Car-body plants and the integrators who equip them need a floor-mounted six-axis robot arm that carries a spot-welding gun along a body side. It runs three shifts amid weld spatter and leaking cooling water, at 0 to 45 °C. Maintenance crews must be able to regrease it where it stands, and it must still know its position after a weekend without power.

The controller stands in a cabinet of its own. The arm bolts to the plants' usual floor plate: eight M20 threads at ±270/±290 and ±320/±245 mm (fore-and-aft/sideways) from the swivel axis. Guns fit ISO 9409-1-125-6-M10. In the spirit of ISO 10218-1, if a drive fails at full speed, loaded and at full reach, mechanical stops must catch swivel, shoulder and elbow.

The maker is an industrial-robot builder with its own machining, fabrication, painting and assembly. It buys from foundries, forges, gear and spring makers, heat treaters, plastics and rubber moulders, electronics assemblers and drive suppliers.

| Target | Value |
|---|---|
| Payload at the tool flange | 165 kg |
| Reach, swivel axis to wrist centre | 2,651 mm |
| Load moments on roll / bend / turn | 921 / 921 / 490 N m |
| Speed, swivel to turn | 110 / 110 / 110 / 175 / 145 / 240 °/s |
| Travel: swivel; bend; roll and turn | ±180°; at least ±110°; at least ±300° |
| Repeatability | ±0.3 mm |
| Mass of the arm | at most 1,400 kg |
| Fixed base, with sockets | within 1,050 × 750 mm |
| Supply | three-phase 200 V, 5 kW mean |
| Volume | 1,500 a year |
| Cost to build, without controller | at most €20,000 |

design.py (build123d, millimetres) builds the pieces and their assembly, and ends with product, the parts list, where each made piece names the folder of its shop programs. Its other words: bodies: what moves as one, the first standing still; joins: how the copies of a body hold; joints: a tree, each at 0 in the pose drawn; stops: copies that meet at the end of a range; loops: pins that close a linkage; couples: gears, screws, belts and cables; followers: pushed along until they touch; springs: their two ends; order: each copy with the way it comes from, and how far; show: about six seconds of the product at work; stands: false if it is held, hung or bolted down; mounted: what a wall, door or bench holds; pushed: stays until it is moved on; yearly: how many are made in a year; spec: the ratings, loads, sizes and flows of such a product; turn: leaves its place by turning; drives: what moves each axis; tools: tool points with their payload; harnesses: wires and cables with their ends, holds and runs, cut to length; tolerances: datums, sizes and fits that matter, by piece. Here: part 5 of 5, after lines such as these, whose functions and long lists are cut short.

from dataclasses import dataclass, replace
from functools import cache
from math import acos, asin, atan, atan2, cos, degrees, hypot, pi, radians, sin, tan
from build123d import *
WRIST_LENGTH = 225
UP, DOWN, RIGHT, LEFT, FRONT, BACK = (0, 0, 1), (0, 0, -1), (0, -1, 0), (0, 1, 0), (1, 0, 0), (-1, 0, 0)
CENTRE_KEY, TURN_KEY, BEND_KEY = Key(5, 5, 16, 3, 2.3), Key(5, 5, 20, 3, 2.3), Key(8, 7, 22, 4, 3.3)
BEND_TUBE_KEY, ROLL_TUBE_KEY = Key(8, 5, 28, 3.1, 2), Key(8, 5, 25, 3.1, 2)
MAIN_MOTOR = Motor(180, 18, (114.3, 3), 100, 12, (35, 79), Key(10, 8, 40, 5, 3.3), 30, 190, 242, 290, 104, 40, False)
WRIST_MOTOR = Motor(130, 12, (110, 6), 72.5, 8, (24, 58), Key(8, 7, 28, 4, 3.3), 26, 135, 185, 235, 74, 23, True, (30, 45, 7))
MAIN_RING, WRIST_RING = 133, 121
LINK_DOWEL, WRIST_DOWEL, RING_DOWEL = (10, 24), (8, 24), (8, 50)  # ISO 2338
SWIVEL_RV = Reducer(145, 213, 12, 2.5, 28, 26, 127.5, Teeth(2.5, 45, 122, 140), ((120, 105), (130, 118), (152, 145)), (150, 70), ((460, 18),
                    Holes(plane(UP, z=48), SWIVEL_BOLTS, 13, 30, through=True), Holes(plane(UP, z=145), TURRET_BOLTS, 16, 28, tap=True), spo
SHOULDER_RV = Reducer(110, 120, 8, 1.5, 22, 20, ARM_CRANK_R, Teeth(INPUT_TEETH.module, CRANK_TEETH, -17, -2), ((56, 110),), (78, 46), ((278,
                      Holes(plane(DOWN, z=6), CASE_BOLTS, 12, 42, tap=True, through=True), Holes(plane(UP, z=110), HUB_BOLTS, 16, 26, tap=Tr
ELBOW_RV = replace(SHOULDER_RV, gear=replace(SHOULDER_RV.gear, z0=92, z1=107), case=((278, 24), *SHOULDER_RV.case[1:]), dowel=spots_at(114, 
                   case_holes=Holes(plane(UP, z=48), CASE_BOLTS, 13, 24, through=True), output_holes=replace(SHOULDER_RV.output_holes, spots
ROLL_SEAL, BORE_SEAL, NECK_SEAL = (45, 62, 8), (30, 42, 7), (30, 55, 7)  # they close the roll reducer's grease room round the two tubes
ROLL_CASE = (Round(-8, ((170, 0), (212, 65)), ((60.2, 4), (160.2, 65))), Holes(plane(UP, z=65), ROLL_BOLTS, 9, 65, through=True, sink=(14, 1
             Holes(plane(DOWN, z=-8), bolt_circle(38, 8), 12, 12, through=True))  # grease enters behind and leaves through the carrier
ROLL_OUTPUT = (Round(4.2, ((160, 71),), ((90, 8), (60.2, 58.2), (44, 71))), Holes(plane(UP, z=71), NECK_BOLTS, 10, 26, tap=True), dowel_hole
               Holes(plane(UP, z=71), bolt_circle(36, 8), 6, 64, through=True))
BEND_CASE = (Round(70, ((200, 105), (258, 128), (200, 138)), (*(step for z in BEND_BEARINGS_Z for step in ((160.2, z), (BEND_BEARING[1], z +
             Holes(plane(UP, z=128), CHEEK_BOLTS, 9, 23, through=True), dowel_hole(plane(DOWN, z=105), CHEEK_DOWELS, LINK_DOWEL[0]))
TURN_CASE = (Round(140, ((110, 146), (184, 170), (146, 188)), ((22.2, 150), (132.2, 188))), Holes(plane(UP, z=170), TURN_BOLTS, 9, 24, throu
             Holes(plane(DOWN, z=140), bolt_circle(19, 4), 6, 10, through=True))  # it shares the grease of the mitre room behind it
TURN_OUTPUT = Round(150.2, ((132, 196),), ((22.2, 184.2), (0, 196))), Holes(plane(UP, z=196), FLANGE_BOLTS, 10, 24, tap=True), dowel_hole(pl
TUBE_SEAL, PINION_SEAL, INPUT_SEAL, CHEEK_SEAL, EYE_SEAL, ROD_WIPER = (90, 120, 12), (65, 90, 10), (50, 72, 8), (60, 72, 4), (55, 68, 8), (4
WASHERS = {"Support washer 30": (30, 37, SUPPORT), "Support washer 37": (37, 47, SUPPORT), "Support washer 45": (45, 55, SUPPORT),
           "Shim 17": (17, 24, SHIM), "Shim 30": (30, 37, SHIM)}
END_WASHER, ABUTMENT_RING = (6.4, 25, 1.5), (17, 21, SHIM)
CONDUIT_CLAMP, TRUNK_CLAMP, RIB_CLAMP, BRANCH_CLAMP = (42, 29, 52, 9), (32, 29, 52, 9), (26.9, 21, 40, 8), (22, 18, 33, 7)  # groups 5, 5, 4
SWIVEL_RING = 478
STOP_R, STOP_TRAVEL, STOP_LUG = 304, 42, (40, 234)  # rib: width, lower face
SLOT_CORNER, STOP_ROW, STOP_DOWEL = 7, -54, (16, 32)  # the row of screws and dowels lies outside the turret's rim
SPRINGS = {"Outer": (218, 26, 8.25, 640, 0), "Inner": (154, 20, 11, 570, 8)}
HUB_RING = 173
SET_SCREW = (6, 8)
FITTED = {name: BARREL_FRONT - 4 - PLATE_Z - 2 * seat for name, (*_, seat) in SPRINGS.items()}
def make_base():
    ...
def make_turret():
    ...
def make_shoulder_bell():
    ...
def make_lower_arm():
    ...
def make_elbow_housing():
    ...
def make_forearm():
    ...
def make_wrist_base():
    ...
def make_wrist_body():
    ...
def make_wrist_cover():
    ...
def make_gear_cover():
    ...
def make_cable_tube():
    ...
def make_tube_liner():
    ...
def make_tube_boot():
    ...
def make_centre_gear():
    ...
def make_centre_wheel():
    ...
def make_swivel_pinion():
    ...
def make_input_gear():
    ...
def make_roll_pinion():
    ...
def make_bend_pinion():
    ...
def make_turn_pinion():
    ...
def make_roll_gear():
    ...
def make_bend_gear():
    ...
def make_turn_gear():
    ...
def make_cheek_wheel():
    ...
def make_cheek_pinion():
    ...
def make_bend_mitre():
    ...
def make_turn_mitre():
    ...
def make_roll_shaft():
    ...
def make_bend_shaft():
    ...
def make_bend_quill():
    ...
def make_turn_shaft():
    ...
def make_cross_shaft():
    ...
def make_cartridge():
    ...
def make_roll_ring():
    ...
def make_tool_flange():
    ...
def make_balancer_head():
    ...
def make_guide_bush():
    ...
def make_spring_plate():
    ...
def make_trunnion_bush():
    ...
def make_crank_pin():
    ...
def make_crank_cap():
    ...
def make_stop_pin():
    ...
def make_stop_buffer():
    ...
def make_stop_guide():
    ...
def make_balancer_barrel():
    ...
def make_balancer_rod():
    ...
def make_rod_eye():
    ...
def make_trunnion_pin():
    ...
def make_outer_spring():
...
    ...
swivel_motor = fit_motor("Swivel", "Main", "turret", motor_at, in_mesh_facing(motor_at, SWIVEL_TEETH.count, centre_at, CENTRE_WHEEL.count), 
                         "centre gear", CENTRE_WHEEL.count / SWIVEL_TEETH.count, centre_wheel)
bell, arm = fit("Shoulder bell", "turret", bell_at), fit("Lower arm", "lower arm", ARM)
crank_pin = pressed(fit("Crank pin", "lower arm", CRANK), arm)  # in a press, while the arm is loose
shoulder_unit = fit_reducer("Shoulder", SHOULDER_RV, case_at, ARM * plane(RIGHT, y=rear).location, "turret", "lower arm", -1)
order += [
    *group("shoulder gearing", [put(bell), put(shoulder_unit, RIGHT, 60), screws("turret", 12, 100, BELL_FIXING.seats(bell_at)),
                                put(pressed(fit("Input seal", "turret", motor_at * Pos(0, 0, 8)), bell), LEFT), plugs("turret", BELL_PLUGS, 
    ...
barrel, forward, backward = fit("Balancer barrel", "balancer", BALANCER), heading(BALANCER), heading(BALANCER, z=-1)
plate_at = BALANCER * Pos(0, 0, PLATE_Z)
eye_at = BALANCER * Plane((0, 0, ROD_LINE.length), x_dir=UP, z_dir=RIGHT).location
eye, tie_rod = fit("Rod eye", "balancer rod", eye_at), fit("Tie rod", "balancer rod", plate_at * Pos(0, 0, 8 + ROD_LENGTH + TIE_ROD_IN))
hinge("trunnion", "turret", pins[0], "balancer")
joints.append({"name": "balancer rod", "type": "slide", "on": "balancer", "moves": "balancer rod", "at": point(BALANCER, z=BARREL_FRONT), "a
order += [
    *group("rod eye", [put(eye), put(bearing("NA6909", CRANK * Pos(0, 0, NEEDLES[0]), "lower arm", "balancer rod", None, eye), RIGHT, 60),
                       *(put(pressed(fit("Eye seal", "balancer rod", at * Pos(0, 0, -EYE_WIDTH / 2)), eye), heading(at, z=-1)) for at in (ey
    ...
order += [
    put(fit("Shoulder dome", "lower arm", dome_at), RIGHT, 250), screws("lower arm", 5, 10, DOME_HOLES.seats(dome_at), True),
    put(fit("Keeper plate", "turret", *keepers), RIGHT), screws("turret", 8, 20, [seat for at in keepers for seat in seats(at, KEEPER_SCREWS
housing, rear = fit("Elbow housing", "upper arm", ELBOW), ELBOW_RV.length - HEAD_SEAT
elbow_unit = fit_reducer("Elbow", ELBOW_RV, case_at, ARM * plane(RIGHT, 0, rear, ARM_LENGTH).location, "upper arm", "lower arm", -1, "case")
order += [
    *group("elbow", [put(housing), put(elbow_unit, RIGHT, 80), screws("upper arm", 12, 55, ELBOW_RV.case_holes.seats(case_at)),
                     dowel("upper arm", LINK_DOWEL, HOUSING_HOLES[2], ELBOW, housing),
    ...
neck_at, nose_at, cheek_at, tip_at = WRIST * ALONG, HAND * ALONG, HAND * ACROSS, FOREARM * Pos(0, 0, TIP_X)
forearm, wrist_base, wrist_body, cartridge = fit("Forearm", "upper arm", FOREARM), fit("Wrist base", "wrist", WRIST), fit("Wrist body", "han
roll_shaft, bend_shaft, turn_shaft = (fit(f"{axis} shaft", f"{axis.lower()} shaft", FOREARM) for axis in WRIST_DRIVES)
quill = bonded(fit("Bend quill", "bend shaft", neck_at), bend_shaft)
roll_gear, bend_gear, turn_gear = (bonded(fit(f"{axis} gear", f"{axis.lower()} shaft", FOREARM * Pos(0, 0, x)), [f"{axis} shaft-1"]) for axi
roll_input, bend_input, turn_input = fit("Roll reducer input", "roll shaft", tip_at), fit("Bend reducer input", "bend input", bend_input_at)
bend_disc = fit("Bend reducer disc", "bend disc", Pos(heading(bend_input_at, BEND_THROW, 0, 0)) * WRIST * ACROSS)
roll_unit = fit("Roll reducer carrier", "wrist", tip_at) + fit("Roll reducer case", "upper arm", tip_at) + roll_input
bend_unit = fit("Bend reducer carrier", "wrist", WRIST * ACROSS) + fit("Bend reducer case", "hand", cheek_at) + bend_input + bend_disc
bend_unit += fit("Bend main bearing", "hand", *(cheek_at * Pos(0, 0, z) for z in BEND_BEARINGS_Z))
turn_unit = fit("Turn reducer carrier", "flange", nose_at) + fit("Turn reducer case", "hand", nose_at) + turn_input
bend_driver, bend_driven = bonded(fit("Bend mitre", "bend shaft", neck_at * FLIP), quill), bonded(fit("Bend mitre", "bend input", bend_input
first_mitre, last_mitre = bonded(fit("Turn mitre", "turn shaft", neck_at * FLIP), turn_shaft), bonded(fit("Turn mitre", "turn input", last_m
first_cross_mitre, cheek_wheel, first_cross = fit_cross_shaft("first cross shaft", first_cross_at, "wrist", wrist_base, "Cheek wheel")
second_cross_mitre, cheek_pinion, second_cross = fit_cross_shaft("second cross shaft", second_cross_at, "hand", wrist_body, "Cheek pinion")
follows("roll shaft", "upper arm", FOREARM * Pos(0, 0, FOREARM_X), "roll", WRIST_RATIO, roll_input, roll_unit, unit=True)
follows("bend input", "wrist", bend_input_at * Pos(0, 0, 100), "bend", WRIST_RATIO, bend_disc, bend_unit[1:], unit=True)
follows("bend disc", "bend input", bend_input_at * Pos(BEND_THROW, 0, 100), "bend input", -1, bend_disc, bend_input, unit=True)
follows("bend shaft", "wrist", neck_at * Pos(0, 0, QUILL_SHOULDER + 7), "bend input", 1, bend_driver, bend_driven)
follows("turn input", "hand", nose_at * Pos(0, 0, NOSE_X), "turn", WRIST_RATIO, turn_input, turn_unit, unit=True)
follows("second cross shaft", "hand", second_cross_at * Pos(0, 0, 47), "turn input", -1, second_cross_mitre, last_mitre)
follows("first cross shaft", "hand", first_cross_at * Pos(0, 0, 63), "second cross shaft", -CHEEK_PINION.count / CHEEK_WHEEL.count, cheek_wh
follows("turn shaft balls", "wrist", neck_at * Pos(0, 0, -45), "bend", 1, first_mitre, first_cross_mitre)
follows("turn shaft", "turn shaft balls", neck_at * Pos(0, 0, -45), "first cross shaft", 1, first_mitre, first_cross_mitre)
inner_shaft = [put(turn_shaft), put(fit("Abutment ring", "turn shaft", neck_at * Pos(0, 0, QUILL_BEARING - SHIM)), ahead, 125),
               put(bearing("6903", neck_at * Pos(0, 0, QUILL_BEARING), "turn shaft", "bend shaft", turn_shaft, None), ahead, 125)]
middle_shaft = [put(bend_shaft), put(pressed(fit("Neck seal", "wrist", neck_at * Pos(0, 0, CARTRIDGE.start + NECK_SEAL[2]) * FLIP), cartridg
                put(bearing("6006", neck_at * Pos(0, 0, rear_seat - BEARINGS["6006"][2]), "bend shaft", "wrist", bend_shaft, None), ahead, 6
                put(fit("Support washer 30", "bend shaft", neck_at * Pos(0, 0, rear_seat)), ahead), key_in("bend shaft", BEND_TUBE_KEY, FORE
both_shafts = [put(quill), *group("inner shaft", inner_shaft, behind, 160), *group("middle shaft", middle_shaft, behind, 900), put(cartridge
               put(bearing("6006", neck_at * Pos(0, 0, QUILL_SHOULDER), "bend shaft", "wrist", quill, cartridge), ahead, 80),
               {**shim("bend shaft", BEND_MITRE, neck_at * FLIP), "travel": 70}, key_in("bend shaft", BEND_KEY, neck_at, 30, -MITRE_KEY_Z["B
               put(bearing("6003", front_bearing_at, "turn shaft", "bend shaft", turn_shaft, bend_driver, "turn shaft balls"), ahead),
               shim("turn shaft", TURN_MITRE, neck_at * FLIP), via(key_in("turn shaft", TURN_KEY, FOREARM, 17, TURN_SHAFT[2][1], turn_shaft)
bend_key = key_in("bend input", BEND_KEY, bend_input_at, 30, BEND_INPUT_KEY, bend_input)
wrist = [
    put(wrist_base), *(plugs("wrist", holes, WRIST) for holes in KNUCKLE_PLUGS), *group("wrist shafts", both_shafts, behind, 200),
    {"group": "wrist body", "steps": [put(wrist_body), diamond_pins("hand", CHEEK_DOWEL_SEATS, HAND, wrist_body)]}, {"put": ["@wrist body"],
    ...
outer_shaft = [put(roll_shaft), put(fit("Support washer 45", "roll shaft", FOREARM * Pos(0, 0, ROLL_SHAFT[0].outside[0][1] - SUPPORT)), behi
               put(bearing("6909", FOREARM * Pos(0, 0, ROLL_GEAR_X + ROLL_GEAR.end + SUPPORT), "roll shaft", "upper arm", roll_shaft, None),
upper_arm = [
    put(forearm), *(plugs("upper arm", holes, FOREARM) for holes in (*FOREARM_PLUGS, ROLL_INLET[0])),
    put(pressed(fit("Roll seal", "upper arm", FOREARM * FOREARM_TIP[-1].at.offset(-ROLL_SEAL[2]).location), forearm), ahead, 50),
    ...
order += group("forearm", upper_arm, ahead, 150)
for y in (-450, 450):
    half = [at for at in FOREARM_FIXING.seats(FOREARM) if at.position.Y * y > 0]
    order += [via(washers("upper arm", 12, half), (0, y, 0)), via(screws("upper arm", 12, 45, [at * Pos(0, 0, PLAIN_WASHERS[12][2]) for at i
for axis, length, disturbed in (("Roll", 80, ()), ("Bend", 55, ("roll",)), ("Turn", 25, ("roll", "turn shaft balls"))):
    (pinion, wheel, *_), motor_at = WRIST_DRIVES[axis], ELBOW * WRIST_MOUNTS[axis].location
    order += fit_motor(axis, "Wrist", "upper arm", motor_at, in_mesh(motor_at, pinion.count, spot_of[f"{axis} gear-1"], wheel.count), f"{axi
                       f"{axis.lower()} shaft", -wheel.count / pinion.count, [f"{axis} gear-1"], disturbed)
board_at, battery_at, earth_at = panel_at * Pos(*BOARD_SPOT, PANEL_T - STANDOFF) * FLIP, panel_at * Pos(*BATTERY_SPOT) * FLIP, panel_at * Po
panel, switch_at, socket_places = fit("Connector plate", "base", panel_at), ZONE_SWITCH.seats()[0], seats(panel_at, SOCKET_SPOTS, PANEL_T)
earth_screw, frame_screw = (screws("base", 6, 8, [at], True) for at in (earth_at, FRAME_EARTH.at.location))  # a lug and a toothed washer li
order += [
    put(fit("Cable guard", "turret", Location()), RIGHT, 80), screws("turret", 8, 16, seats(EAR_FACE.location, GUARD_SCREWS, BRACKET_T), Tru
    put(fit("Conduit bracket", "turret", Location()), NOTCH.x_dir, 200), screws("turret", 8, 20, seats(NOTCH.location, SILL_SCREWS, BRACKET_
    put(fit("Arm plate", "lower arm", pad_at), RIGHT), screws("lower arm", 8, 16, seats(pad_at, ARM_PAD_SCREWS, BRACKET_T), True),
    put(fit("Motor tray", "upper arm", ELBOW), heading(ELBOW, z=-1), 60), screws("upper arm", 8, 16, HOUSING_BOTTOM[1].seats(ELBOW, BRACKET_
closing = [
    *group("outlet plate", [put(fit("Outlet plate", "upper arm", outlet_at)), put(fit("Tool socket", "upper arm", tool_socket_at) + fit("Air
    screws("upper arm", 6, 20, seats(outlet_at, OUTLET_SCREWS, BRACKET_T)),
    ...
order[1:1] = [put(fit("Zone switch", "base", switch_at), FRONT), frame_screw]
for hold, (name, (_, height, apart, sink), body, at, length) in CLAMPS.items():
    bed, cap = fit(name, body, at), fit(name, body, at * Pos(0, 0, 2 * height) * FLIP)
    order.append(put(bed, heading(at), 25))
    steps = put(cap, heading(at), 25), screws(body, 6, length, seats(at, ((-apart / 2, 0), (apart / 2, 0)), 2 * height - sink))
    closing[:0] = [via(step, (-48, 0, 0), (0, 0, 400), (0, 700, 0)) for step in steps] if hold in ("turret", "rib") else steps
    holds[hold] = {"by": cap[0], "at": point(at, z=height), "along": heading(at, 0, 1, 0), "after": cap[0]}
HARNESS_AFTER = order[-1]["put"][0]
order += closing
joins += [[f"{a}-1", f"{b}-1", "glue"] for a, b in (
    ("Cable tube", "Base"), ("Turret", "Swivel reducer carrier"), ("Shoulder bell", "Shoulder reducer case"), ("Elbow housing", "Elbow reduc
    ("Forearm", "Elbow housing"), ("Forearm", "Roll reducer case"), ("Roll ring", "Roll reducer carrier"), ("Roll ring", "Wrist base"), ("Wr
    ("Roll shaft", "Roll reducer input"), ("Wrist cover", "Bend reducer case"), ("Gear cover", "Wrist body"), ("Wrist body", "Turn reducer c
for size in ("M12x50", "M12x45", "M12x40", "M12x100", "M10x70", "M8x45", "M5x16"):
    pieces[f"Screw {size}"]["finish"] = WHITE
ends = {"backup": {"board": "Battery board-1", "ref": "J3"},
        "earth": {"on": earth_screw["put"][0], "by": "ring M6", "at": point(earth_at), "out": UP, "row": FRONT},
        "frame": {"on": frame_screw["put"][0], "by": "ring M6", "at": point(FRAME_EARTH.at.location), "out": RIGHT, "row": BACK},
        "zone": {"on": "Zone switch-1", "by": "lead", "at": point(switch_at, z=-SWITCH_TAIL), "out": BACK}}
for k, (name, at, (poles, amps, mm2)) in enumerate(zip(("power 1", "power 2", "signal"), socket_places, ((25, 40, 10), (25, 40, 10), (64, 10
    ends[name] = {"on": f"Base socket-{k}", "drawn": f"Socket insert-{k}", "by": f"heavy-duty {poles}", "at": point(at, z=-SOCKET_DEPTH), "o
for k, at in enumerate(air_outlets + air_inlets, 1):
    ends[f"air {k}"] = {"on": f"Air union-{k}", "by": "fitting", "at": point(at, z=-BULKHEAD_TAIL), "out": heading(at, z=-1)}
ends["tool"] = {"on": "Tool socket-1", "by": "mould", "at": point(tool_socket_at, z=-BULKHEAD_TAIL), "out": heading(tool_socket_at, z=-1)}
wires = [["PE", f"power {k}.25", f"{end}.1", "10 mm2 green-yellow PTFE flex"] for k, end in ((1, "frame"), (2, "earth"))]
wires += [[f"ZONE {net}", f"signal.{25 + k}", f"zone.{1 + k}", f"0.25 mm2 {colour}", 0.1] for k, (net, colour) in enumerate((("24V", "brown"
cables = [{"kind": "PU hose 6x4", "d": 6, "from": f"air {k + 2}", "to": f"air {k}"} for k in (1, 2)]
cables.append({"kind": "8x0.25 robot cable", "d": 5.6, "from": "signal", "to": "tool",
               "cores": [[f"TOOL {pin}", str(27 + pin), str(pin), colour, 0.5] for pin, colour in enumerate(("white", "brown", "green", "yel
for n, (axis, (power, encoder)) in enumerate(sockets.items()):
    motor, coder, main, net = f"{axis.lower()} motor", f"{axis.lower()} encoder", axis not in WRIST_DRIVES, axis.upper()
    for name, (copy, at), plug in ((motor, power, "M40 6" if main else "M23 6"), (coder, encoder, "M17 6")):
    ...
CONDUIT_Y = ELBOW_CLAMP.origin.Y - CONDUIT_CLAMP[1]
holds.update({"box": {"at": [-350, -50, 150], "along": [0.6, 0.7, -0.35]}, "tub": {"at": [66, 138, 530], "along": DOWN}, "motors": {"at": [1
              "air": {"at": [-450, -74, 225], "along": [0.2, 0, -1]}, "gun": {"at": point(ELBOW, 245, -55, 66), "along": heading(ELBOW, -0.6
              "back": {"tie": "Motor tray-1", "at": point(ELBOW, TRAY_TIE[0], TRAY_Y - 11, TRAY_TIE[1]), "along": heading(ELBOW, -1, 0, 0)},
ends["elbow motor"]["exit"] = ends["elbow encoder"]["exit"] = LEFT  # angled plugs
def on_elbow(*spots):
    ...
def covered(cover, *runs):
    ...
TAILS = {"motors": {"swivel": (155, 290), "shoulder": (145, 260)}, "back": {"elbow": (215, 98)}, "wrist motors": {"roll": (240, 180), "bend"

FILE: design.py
runs = [
    *covered("braid", ["power 1", 175, "box"], ["power 2", 185, "box"], ["signal", 225, "box"], ["backup", 195, "box"], ["zone", 255, [-462, 0, 250], [-440, -40, 170], "box"], ["box", 65, "base"]),
    ["air 3", 92, "air"], ["air 4", 92, "air"], ["air", 140, "box"], ["gun", 95, "tool"], ["gun", 125, "air 1"], ["gun", 160, "air 2"],
    # The wires lie loose in a spatter-proof sleeve along 600 mm of the swivel axis, so that each takes its own twist of 300 degrees a metre.
    *covered("sleeve", ["base", 1030, [-300, 62, 42], [-220, 62, 28], [-110, 25, 28], [-40, 4, 28], [5, 0, 60], [10, 0, 130], [0, 0, 300], [0, 0, 380], [0, -8, 550], "turret"]),
    *covered("braid", ["turret", 450, [10, 12, 756], [33, 64, 780], [56, 116, 756], [66, 138, 680], "tub"], ["tub", 205, [105, 160, 455], "motors"]),
    ["power 2", 90, "earth"], ["power 1", 260, [-400, -115, 105], "frame"],
    *covered("conduit 32", ["bracket", 680, [282, -365, 616], [255, -352, 703], [200, -342, 779], [59, CONDUIT_Y, 883], "arm"],
             ["arm", 1105, *([x, CONDUIT_Y, z] for x, z in ((-203, 1032), (-376, 1071), (-523, 1131), (-611, 1218), (-629, 1313), (-593, 1413), (-514, 1499))), "elbow"]),
    *covered("sleeve", ["tub", 170, [85, 120, 455], "rib"], ["rib", 585, [106, -50, 418], [124, -135, 400], [170, -215, 375], [222, -295, 364], [250, -352, 378], [295, -368, 412], "bracket"],
             ["elbow", 385, *on_elbow((275, -290, 192), (280, -220, 185), (268, -146, 172), (268, -95, 105)), "gun"], ["gun", 385, *on_elbow((195, 5, 42), (162, 65, 33), (145, 130, 30), (135, 205, 20)), "tray"],
             ["tray", 118, "back"], ["back", 166, "wrist motors"],
             *([hold, length, f"{axis} {unit}"] for hold, axes in TAILS.items() for axis, lengths in axes.items() for unit, length in zip(("motor", "encoder"), lengths)))]
harnesses = [
    {"name": "Robot", "after": HARNESS_AFTER, "ends": ends, "holds": holds, "runs": runs, "wires": wires, "cables": cables},
    {"name": "Battery lead", "after": "Battery-1", "runs": [["pack", 135, "inlet"]],
     "ends": {"pack": {"on": "Battery-1", "by": "lead", "at": point(battery_at, -20, 14, 18), "out": FRONT}, "inlet": {"board": "Battery board-1", "ref": "J1"}},
     "wires": [["BAT_A", "pack.1", "inlet.1", "AWG24 red", 0.001], ["GND", "pack.2", "inlet.2", "AWG24 black", 0.001]]}]

if __name__ == "__main__":
    assembly = Compound(children=[
        *[at * make_base() for at in places["Base"]],  # Base
        *[at * make_turret() for at in places["Turret"]],  # Turret
        *[at * make_shoulder_bell() for at in places["Shoulder bell"]],  # Shoulder bell
        *[at * make_lower_arm() for at in places["Lower arm"]],  # Lower arm
        *[at * make_elbow_housing() for at in places["Elbow housing"]],  # Elbow housing
        *[at * make_wrist_base() for at in places["Wrist base"]],  # Wrist base
        *[at * make_wrist_body() for at in places["Wrist body"]],  # Wrist body
        *[at * make_balancer_barrel() for at in places["Balancer barrel"]],  # Balancer barrel
        *[at * make_forearm() for at in places["Forearm"]],  # Forearm
        *[at * make_wrist_cover() for at in places["Wrist cover"]],  # Wrist cover
        *[at * make_gear_cover() for at in places["Gear cover"]],  # Gear cover
        *[at * make_centre_gear() for at in places["Centre gear"]],  # Centre gear
        *[at * make_centre_wheel() for at in places["Centre wheel"]],  # Centre wheel
        *[at * make_swivel_pinion() for at in places["Swivel pinion"]],  # Swivel pinion
        *[at * make_input_gear() for at in places["Input gear"]],  # Input gear
        *[at * make_roll_pinion() for at in places["Roll pinion"]],  # Roll pinion
        *[at * make_bend_pinion() for at in places["Bend pinion"]],  # Bend pinion
        *[at * make_turn_pinion() for at in places["Turn pinion"]],  # Turn pinion
        *[at * make_roll_gear() for at in places["Roll gear"]],  # Roll gear
        *[at * make_bend_gear() for at in places["Bend gear"]],  # Bend gear
        *[at * make_turn_gear() for at in places["Turn gear"]],  # Turn gear
        *[at * make_cheek_wheel() for at in places["Cheek wheel"]],  # Cheek wheel
        *[at * make_cheek_pinion() for at in places["Cheek pinion"]],  # Cheek pinion
        *[at * make_bend_mitre() for at in places["Bend mitre"]],  # Bend mitre
        *[at * make_turn_mitre() for at in places["Turn mitre"]],  # Turn mitre
        *[at * make_roll_shaft() for at in places["Roll shaft"]],  # Roll shaft
        *[at * make_bend_shaft() for at in places["Bend shaft"]],  # Bend shaft
        *[at * make_turn_shaft() for at in places["Turn shaft"]],  # Turn shaft
        *[at * make_cross_shaft() for at in places["Cross shaft"]],  # Cross shaft
        *[at * make_crank_pin() for at in places["Crank pin"]],  # Crank pin
        *[at * make_trunnion_pin() for at in places["Trunnion pin"]],  # Trunnion pin
        *[at * make_cable_tube() for at in places["Cable tube"]],  # Cable tube
        *[at * make_cartridge() for at in places["Cartridge"]],  # Cartridge
        *[at * make_spring_plate() for at in places["Spring plate"]],  # Spring plate
        *[at * make_crank_cap() for at in places["Crank cap"]],  # Crank cap
        *[at * make_roll_ring() for at in places["Roll ring"]],  # Roll ring
        *[at * make_tool_flange() for at in places["Tool flange"]],  # Tool flange
        *[at * make_balancer_head() for at in places["Balancer head"]],  # Balancer head
        *[at * make_stop_dog() for at in places["Stop dog"]],  # Stop dog
        *[at * make_stop_pin() for at in places["Stop pin"]],  # Stop pin
        *[at * make_stop_guide() for at in places["Stop guide"]],  # Stop guide
        *[at * make_rod_eye() for at in places["Rod eye"]],  # Rod eye
        *[at * make_balancer_rod() for at in places["Balancer rod"]],  # Balancer rod
        *[at * make_outer_spring() for at in places["Outer spring"]],  # Outer spring
        *[at * make_inner_spring() for at in places["Inner spring"]],  # Inner spring
        *[at * make_guide_bush() for at in places["Guide bush"]],  # Guide bush
        *[at * make_trunnion_bush() for at in places["Trunnion bush"]],  # Trunnion bush
        *[at * make_shoulder_dome() for at in places["Shoulder dome"]],  # Shoulder dome
        *[at * make_elbow_cover() for at in places["Elbow cover"]],  # Elbow cover
        *[at * make_keeper_plate() for at in places["Keeper plate"]],  # Keeper plate
        *[at * make_swivel_cam() for at in places["Swivel cam"]],  # Swivel cam
        *[at * make_elbow_cam() for at in places["Elbow cam"]],  # Elbow cam
        *[at * make_cable_guard() for at in places["Cable guard"]],  # Cable guard
        *[at * make_conduit_bracket() for at in places["Conduit bracket"]],  # Conduit bracket
        *[at * make_clamp_stand() for at in places["Clamp stand"]],  # Clamp stand
        *[at * make_arm_plate() for at in places["Arm plate"]],  # Arm plate
        *[at * make_outrigger() for at in places["Outrigger"]],  # Outrigger
        *[at * make_motor_tray() for at in places["Motor tray"]],  # Motor tray
        *[at * make_connector_plate() for at in places["Connector plate"]],  # Connector plate
        *[at * make_balancer_lid() for at in places["Balancer lid"]],  # Balancer lid
        *[at * make_tower_lid() for at in places["Tower lid"]],  # Tower lid
        *[at * make_harness_tray() for at in places["Harness tray"]],  # Harness tray
        *[at * make_outlet_plate() for at in places["Outlet plate"]],  # Outlet plate
        *[at * make_battery_board() for at in places["Battery board"]],  # Battery board
        *[at * make_bend_quill() for at in places["Bend quill"]],  # Bend quill
        *[at * make_stop_buffer() for at in places["Stop buffer"]],  # Stop buffer
        *[at * make_tube_liner() for at in places["Tube liner"]],  # Tube liner
        *[at * make_tube_boot() for at in places["Tube boot"]],  # Tube boot
        *[at * make_plate_gasket() for at in places["Plate gasket"]],  # Plate gasket
        *[at * make_lid_gasket() for at in places["Lid gasket"]],  # Lid gasket
        *[at * make_rating_plate() for at in places["Rating plate"]],  # Rating plate
        *[at * make_motor_stator(MAIN_MOTOR) for at in places["Main motor stator"]],  # Main motor stator
        *[at * make_motor_rotor(MAIN_MOTOR) for at in places["Main motor rotor"]],  # Main motor rotor
        *[at * make_motor_bearing(MAIN_MOTOR) for at in places["Main motor bearing"]],  # Main motor bearing
        *[at * make_motor_brake(MAIN_MOTOR) for at in places["Main motor brake"]],  # Main motor brake
        *[at * make_motor_encoder(MAIN_MOTOR) for at in places["Main motor encoder"]],  # Main motor encoder
        *[at * make_motor_stator(WRIST_MOTOR) for at in places["Wrist motor stator"]],  # Wrist motor stator
        *[at * make_motor_rotor(WRIST_MOTOR) for at in places["Wrist motor rotor"]],  # Wrist motor rotor
        *[at * make_motor_bearing(WRIST_MOTOR) for at in places["Wrist motor bearing"]],  # Wrist motor bearing
        *[at * make_motor_brake(WRIST_MOTOR) for at in places["Wrist motor brake"]],  # Wrist motor brake
        *[at * make_motor_encoder(WRIST_MOTOR) for at in places["Wrist motor encoder"]],  # Wrist motor encoder
        *[at * make_lip_seal(WRIST_MOTOR.seal) for at in places["Wrist motor seal"]],  # Wrist motor seal
        *[at * make_reducer_case(SWIVEL_RV) for at in places["Swivel reducer case"]],  # Swivel reducer case
        *[at * make_reducer_carrier(SWIVEL_RV) for at in places["Swivel reducer carrier"]],  # Swivel reducer carrier
        *[at * make_reducer_bearing(SWIVEL_RV) for at in places["Swivel main bearing"]],  # Swivel main bearing
        *[at * make_reducer_crank(SWIVEL_RV) for at in places["Swivel crank gear"]],  # Swivel crank gear
        *[at * make_reducer_disc(SWIVEL_RV, 1) for at in places["Swivel rear disc"]],  # Swivel rear disc
        *[at * make_reducer_disc(SWIVEL_RV, -1) for at in places["Swivel front disc"]],  # Swivel front disc
        *[at * make_reducer_case(SHOULDER_RV) for at in places["Shoulder reducer case"]],  # Shoulder reducer case
        *[at * make_reducer_carrier(SHOULDER_RV) for at in places["Shoulder reducer carrier"]],  # Shoulder reducer carrier
        *[at * make_reducer_bearing(SHOULDER_RV) for at in places["Shoulder main bearing"]],  # Shoulder main bearing
        *[at * make_reducer_crank(SHOULDER_RV) for at in places["Shoulder crank gear"]],  # Shoulder crank gear
        *[at * make_reducer_disc(SHOULDER_RV, 1) for at in places["Shoulder rear disc"]],  # Shoulder rear disc
        *[at * make_reducer_disc(SHOULDER_RV, -1) for at in places["Shoulder front disc"]],  # Shoulder front disc
        *[at * make_reducer_case(ELBOW_RV) for at in places["Elbow reducer case"]],  # Elbow reducer case
        *[at * make_reducer_carrier(ELBOW_RV) for at in places["Elbow reducer carrier"]],  # Elbow reducer carrier
        *[at * make_reducer_bearing(ELBOW_RV) for at in places["Elbow main bearing"]],  # Elbow main bearing
        *[at * make_reducer_crank(ELBOW_RV) for at in places["Elbow crank gear"]],  # Elbow crank gear
        *[at * make_reducer_disc(ELBOW_RV, 1) for at in places["Elbow rear disc"]],  # Elbow rear disc
        *[at * make_reducer_disc(ELBOW_RV, -1) for at in places["Elbow front disc"]],  # Elbow front disc
        *[at * make_wrist_reducer_part(ROLL_CASE) for at in places["Roll reducer case"]],  # Roll reducer case
        *[at * make_wrist_reducer_part(ROLL_OUTPUT) for at in places["Roll reducer carrier"]],  # Roll reducer carrier
        *[at * make_roll_input() for at in places["Roll reducer input"]],  # Roll reducer input
        *[at * make_wrist_reducer_part(BEND_CASE) for at in places["Bend reducer case"]],  # Bend reducer case
        *[at * make_bend_reducer_carrier() for at in places["Bend reducer carrier"]],  # Bend reducer carrier
        *[at * make_bend_input() for at in places["Bend reducer input"]],  # Bend reducer input
        *[at * make_wrist_reducer_part(TURN_CASE) for at in places["Turn reducer case"]],  # Turn reducer case
        *[at * make_wrist_reducer_part(TURN_OUTPUT) for at in places["Turn reducer carrier"]],  # Turn reducer carrier
        *[at * make_turn_input() for at in places["Turn reducer input"]],  # Turn reducer input
        *[at * make_bend_reducer_disc() for at in places["Bend reducer disc"]],  # Bend reducer disc
        *[at * make_bend_main_bearing() for at in places["Bend main bearing"]],  # Bend main bearing
        *[at * make_bearing_ring("6821", "inner") for at in places["Bearing 6821 inner"]],  # Bearing 6821 inner
        *[at * make_bearing_ring("6821", "outer") for at in places["Bearing 6821 outer"]],  # Bearing 6821 outer
        *[at * make_bearing_ring("6821", "cage") for at in places["Bearing 6821 cage"]],  # Bearing 6821 cage
        *[at * make_bearing_ring("6913", "inner") for at in places["Bearing 6913 inner"]],  # Bearing 6913 inner
        *[at * make_bearing_ring("6913", "outer") for at in places["Bearing 6913 outer"]],  # Bearing 6913 outer
        *[at * make_bearing_ring("6913", "cage") for at in places["Bearing 6913 cage"]],  # Bearing 6913 cage
        *[at * make_bearing_ring("6209", "inner") for at in places["Bearing 6209 inner"]],  # Bearing 6209 inner
        *[at * make_bearing_ring("6209", "outer") for at in places["Bearing 6209 outer"]],  # Bearing 6209 outer
        *[at * make_bearing_ring("6209", "cage") for at in places["Bearing 6209 cage"]],  # Bearing 6209 cage
        *[at * make_bearing_ring("6909", "inner") for at in places["Bearing 6909 inner"]],  # Bearing 6909 inner
        *[at * make_bearing_ring("6909", "outer") for at in places["Bearing 6909 outer"]],  # Bearing 6909 outer
        *[at * make_bearing_ring("6909", "cage") for at in places["Bearing 6909 cage"]],  # Bearing 6909 cage
        *[at * make_bearing_ring("6906", "inner") for at in places["Bearing 6906 inner"]],  # Bearing 6906 inner
        *[at * make_bearing_ring("6906", "outer") for at in places["Bearing 6906 outer"]],  # Bearing 6906 outer
        *[at * make_bearing_ring("6906", "cage") for at in places["Bearing 6906 cage"]],  # Bearing 6906 cage
        *[at * make_bearing_ring("6903", "inner") for at in places["Bearing 6903 inner"]],  # Bearing 6903 inner
        *[at * make_bearing_ring("6903", "outer") for at in places["Bearing 6903 outer"]],  # Bearing 6903 outer
        *[at * make_bearing_ring("6903", "cage") for at in places["Bearing 6903 cage"]],  # Bearing 6903 cage
        *[at * make_bearing_ring("6006", "inner") for at in places["Bearing 6006 inner"]],  # Bearing 6006 inner
        *[at * make_bearing_ring("6006", "outer") for at in places["Bearing 6006 outer"]],  # Bearing 6006 outer
        *[at * make_bearing_ring("6006", "cage") for at in places["Bearing 6006 cage"]],  # Bearing 6006 cage
        *[at * make_bearing_ring("6303", "inner") for at in places["Bearing 6303 inner"]],  # Bearing 6303 inner
        *[at * make_bearing_ring("6303", "outer") for at in places["Bearing 6303 outer"]],  # Bearing 6303 outer
        *[at * make_bearing_ring("6303", "cage") for at in places["Bearing 6303 cage"]],  # Bearing 6303 cage
        *[at * make_bearing_ring("6003", "inner") for at in places["Bearing 6003 inner"]],  # Bearing 6003 inner
        *[at * make_bearing_ring("6003", "outer") for at in places["Bearing 6003 outer"]],  # Bearing 6003 outer
        *[at * make_bearing_ring("6003", "cage") for at in places["Bearing 6003 cage"]],  # Bearing 6003 cage
        *[at * make_bearing_ring("6812", "inner") for at in places["Bearing 6812 inner"]],  # Bearing 6812 inner
        *[at * make_bearing_ring("6812", "outer") for at in places["Bearing 6812 outer"]],  # Bearing 6812 outer
        *[at * make_bearing_ring("6812", "cage") for at in places["Bearing 6812 cage"]],  # Bearing 6812 cage
        *[at * make_bearing_ring("NA6909", "inner") for at in places["Bearing NA6909 inner"]],  # Bearing NA6909 inner
        *[at * make_bearing_ring("NA6909", "outer") for at in places["Bearing NA6909 outer"]],  # Bearing NA6909 outer
        *[at * make_bearing_ring("NA6909", "cage") for at in places["Bearing NA6909 cage"]],  # Bearing NA6909 cage
        *[at * make_lip_seal(TUBE_SEAL) for at in places["Tube seal"]],  # Tube seal
        *[at * make_lip_seal(PINION_SEAL) for at in places["Pinion seal"]],  # Pinion seal
        *[at * make_lip_seal(INPUT_SEAL) for at in places["Input seal"]],  # Input seal
        *[at * make_lip_seal(CHEEK_SEAL) for at in places["Cheek seal"]],  # Cheek seal
        *[at * make_lip_seal(EYE_SEAL) for at in places["Eye seal"]],  # Eye seal
        *[at * make_lip_seal(ROD_WIPER) for at in places["Rod wiper"]],  # Rod wiper
        *[at * make_lip_seal(ROLL_SEAL) for at in places["Roll seal"]],  # Roll seal
        *[at * make_lip_seal(BORE_SEAL) for at in places["Bore seal"]],  # Bore seal
        *[at * make_lip_seal(NECK_SEAL) for at in places["Neck seal"]],  # Neck seal
        *[at * make_hose_clamp() for at in places["Hose clamp"]],  # Hose clamp
        *[at * make_clamp_half(CONDUIT_CLAMP) for at in places["Conduit clamp"]],  # Conduit clamp
        *[at * make_clamp_half(TRUNK_CLAMP) for at in places["Trunk clamp"]],  # Trunk clamp
        *[at * make_clamp_half(RIB_CLAMP) for at in places["Rib clamp"]],  # Rib clamp
        *[at * make_clamp_half(BRANCH_CLAMP) for at in places["Branch clamp"]],  # Branch clamp
        *[at * make_washer(WASHERS["Support washer 30"]) for at in places["Support washer 30"]],  # Support washer 30
        *[at * make_washer(WASHERS["Support washer 37"]) for at in places["Support washer 37"]],  # Support washer 37
        *[at * make_washer(WASHERS["Support washer 45"]) for at in places["Support washer 45"]],  # Support washer 45
        *[at * make_washer(WASHERS["Shim 17"]) for at in places["Shim 17"]],  # Shim 17
        *[at * make_washer(WASHERS["Shim 30"]) for at in places["Shim 30"]],  # Shim 30
        *[at * make_washer(END_WASHER) for at in places["End washer"]],  # End washer
        *[at * make_washer(ABUTMENT_RING) for at in places["Abutment ring"]],  # Abutment ring
        *[at * make_plain_washer(8) for at in places["Washer M8"]],  # Washer M8
        *[at * make_plain_washer(12) for at in places["Washer M12"]],  # Washer M12
        *[at * make_wave_washer() for at in places["Wave washer"]],  # Wave washer
        *[at * make_edge_trim() for at in places["Edge trim"]],  # Edge trim
        *[at * make_circlip() for at in places["Circlip"]],  # Circlip
        *[at * make_port_cap() for at in places["Port cap"]],  # Port cap
        *[at * make_base_socket() for at in places["Base socket"]],  # Base socket
        *[at * make_socket_insert() for at in places["Socket insert"]],  # Socket insert
        *[at * make_battery() for at in places["Battery"]],  # Battery
        *[at * make_zone_switch() for at in places["Zone switch"]],  # Zone switch
        *[at * make_bulkhead_fitting(12, (6, 12)) for at in places["Air union"]],  # Air union
        *[at * make_bulkhead_fitting(15, (11, 8)) for at in places["Tool socket"]],  # Tool socket
        *[at * make_set_screw(10, 10) for at in places["Grease plug"]],  # Grease plug
        *[at * make_set_screw(*SET_SCREW) for at in places["Set screw"]],  # Set screw
        *[at * make_grease_nipple() for at in places["Grease nipple"]],  # Grease nipple
        *[at * make_standoff() for at in places["Standoff"]],  # Standoff
        *[at * make_tie_rod() for at in places["Tie rod"]],  # Tie rod
        *[at * make_tie_rod_nut() for at in places["Tie rod nut"]],  # Tie rod nut
        *[at * make_dowel(*LINK_DOWEL) for at in places["Dowel 10x24"]],  # Dowel 10x24
        *[at * make_diamond_pin(*LINK_DOWEL) for at in places["Diamond pin 10x24"]],  # Diamond pin 10x24
        *[at * make_diamond_pin(*WRIST_DOWEL) for at in places["Diamond pin 8x24"]],  # Diamond pin 8x24
        *[at * make_dowel(*RING_DOWEL) for at in places["Dowel 8x50"]],  # Dowel 8x50
        *[at * make_dowel(*STOP_DOWEL) for at in places["Dowel 16x32"]],  # Dowel 16x32
        *[at * make_cap_screw(6, 16) for at in places["Screw M6x16"]],  # Screw M6x16
        *[at * make_o_ring(SWIVEL_RING) for at in places["O-ring 475x3"]],  # O-ring 475x3
        *[at * make_cap_screw(12, 50) for at in places["Screw M12x50"]],  # Screw M12x50
        *[at * make_cap_screw(16, 80) for at in places["Screw M16x80"]],  # Screw M16x80
        *[at * make_cap_screw(8, 16) for at in places["Screw M8x16"]],  # Screw M8x16

        *[at * make_cap_screw(8, 35) for at in places["Screw M8x35"]],  # Screw M8x35
        *[at * make_cap_screw(10, 35) for at in places["Screw M10x35"]],  # Screw M10x35
        *[at * make_key(MAIN_MOTOR.key) for at in places["Key 10x8x40"]],  # Key 10x8x40
        *[at * make_cap_screw(8, 80) for at in places["Screw M8x80"]],  # Screw M8x80
        *[at * make_o_ring(MAIN_RING) for at in places["O-ring 130x3"]],  # O-ring 130x3
        *[at * make_cap_screw(12, 35) for at in places["Screw M12x35"]],  # Screw M12x35
        *[at * make_cap_screw(12, 45) for at in places["Screw M12x45"]],  # Screw M12x45
        *[at * make_cap_screw(8, 55) for at in places["Screw M8x55"]],  # Screw M8x55
        *[at * make_cap_screw(10, 30) for at in places["Screw M10x30"]],  # Screw M10x30
        *[at * make_cap_screw(6, 20) for at in places["Screw M6x20"]],  # Screw M6x20
        *[at * make_cap_screw(8, 25) for at in places["Screw M8x25"]],  # Screw M8x25
        *[at * make_button_screw(6, 12) for at in places["Button screw M6x12"]],  # Button screw M6x12
        *[at * make_button_screw(5, 10) for at in places["Button screw M5x10"]],  # Button screw M5x10
        *[at * make_cap_screw(8, 20) for at in places["Screw M8x20"]],  # Screw M8x20
        *[at * make_cap_screw(16, 55) for at in places["Screw M16x55"]],  # Screw M16x55
        *[at * make_button_screw(8, 16) for at in places["Button screw M8x16"]],  # Button screw M8x16
        *[at * make_key(CENTRE_KEY) for at in places["Key 5x5x16"]],  # Key 5x5x16
        *[at * make_key(TURN_KEY) for at in places["Key 5x5x20"]],  # Key 5x5x20
        *[at * make_key(BEND_KEY) for at in places["Key 8x7x22"]],  # Key 8x7x22
        *[at * make_key(BEND_TUBE_KEY) for at in places["Key 8x5x28"]],  # Key 8x5x28
        *[at * make_key(ROLL_TUBE_KEY) for at in places["Key 8x5x25"]],  # Key 8x5x25
        *[at * make_cap_screw(5, 16) for at in places["Screw M5x16"]],  # Screw M5x16
        *[at * make_cap_screw(10, 80) for at in places["Screw M10x80"]],  # Screw M10x80
        *[at * make_cap_screw(8, 45) for at in places["Screw M8x45"]],  # Screw M8x45
        *[at * make_cap_screw(8, 30) for at in places["Screw M8x30"]],  # Screw M8x30
        *[at * make_cap_screw(8, 70) for at in places["Screw M8x70"]],  # Screw M8x70
        *[at * make_button_screw(6, 8) for at in places["Button screw M6x8"]],  # Button screw M6x8
        *[at * make_cap_screw(10, 70) for at in places["Screw M10x70"]],  # Screw M10x70
        *[at * make_cap_screw(12, 40) for at in places["Screw M12x40"]],  # Screw M12x40
        *[at * make_key(WRIST_MOTOR.key) for at in places["Key 8x7x28"]],  # Key 8x7x28
        *[at * make_o_ring(WRIST_RING) for at in places["O-ring 118x3"]],  # O-ring 118x3
        *[at * make_cap_screw(4, 10) for at in places["Screw M4x10"]],  # Screw M4x10
        *[at * make_cap_screw(3, 8) for at in places["Screw M3x8"]],  # Screw M3x8
        *[at * make_cap_screw(4, 8) for at in places["Screw M4x8"]],  # Screw M4x8
        *[at * make_cap_screw(6, 45) for at in places["Screw M6x45"]],  # Screw M6x45
        *[at * make_cap_screw(6, 55) for at in places["Screw M6x55"]],  # Screw M6x55
        *[at * make_cap_screw(6, 35) for at in places["Screw M6x35"]],  # Screw M6x35
        *[at * make_o_ring(HUB_RING) for at in places["O-ring 170x3"]],  # O-ring 170x3
        *[at * make_cap_screw(8, 65) for at in places["Screw M8x65"]],  # Screw M8x65
        *[at * make_cap_screw(16, 30) for at in places["Screw M16x30"]],  # Screw M16x30
        *[at * make_cap_screw(12, 55) for at in places["Screw M12x55"]],  # Screw M12x55
        *[at * make_cap_screw(6, 60) for at in places["Screw M6x60"]],  # Screw M6x60
        *[at * make_cap_screw(16, 65) for at in places["Screw M16x65"]],  # Screw M16x65
        *[at * make_cap_screw(12, 100) for at in places["Screw M12x100"]],  # Screw M12x100
        *[at * make_button_screw(8, 25) for at in places["Button screw M8x25"]],  # Button screw M8x25
        *[at * make_shoulder_buffer() for at in places["Shoulder buffer"]],  # Shoulder buffer
        *[at * make_elbow_buffer() for at in places["Elbow buffer"]],  # Elbow buffer
    ])

product = {
    "name": "Six-axis spot-welding robot, 165 kg",
    "yearly": 1500,
    "pieces": pieces, "bodies": bodies, "joins": joins, "joints": joints, "couples": couples, "drives": drives, "order": order, "harnesses": harnesses,
    "loops": [{"between": ["balancer rod", "lower arm"], "at": point(eye_at), "axis": LEFT}],
    "followers": [{"joint": "stop pin", "between": ["Stop pin-1", "Turret-1"], "pushed": True}],
    "stops": [{"joint": "stop pin", "at": at, "between": ["Stop pin-1", f"Stop buffer-{k}"]} for k, at in ((1, -STOP_TRAVEL), (2, STOP_TRAVEL))],
    "springs": [{"copy": f"{name} spring-1", "from": ["balancer rod", point(plate_at, z=seat)], "to": ["balancer", point(plate_at, z=seat + FITTED[name])]} for name, (*_, seat) in SPRINGS.items()],
    "tools": [{"on": "Tool flange-1", "at": point(nose_at, z=WRIST_LENGTH), "payload_kg": 165}],
    "stands": False, "mounted": base,
    # Both of the stop's dowels take the blow, so both are round: the guide is screwed on, and the reamer goes through it into the base.
    "tolerances": {"together": [["Base", "Stop guide"]]},
    "show": [{"move": {"swivel": -50, "shoulder": 72, "elbow": 48, "bend": -20, "turn": 90}, "seconds": 1.6},
             {"move": {"swivel": -25, "shoulder": 84, "elbow": 52, "roll": 60, "bend": -35}, "seconds": 0.9},
             {"move": {"swivel": 10, "shoulder": 74, "elbow": 40, "roll": 0, "bend": -15, "turn": 0}, "seconds": 0.9},
             {"move": {"swivel": 45, "shoulder": 60, "elbow": 75, "roll": -80, "bend": -50, "turn": -120}, "seconds": 1.1},
             {"move": {"swivel": 0, "shoulder": 0, "elbow": 0, "roll": 0, "bend": 0, "turn": 0}, "seconds": 1.5}],
    "spec": {"grams": 1100000, "volts": 200, "watts": 5000, "mates": [["Tool flange-1", "PCD 125"]],
             "loads": [{"on": "Tool flange-1", "newtons": 1620, "way": DOWN, "at": point(nose_at, z=WRIST_LENGTH)},
                       *({"joint": axis, "newton_metres": moment} for axis, moment in (("roll", 921), ("bend", 921), ("turn", 490)))]},
}
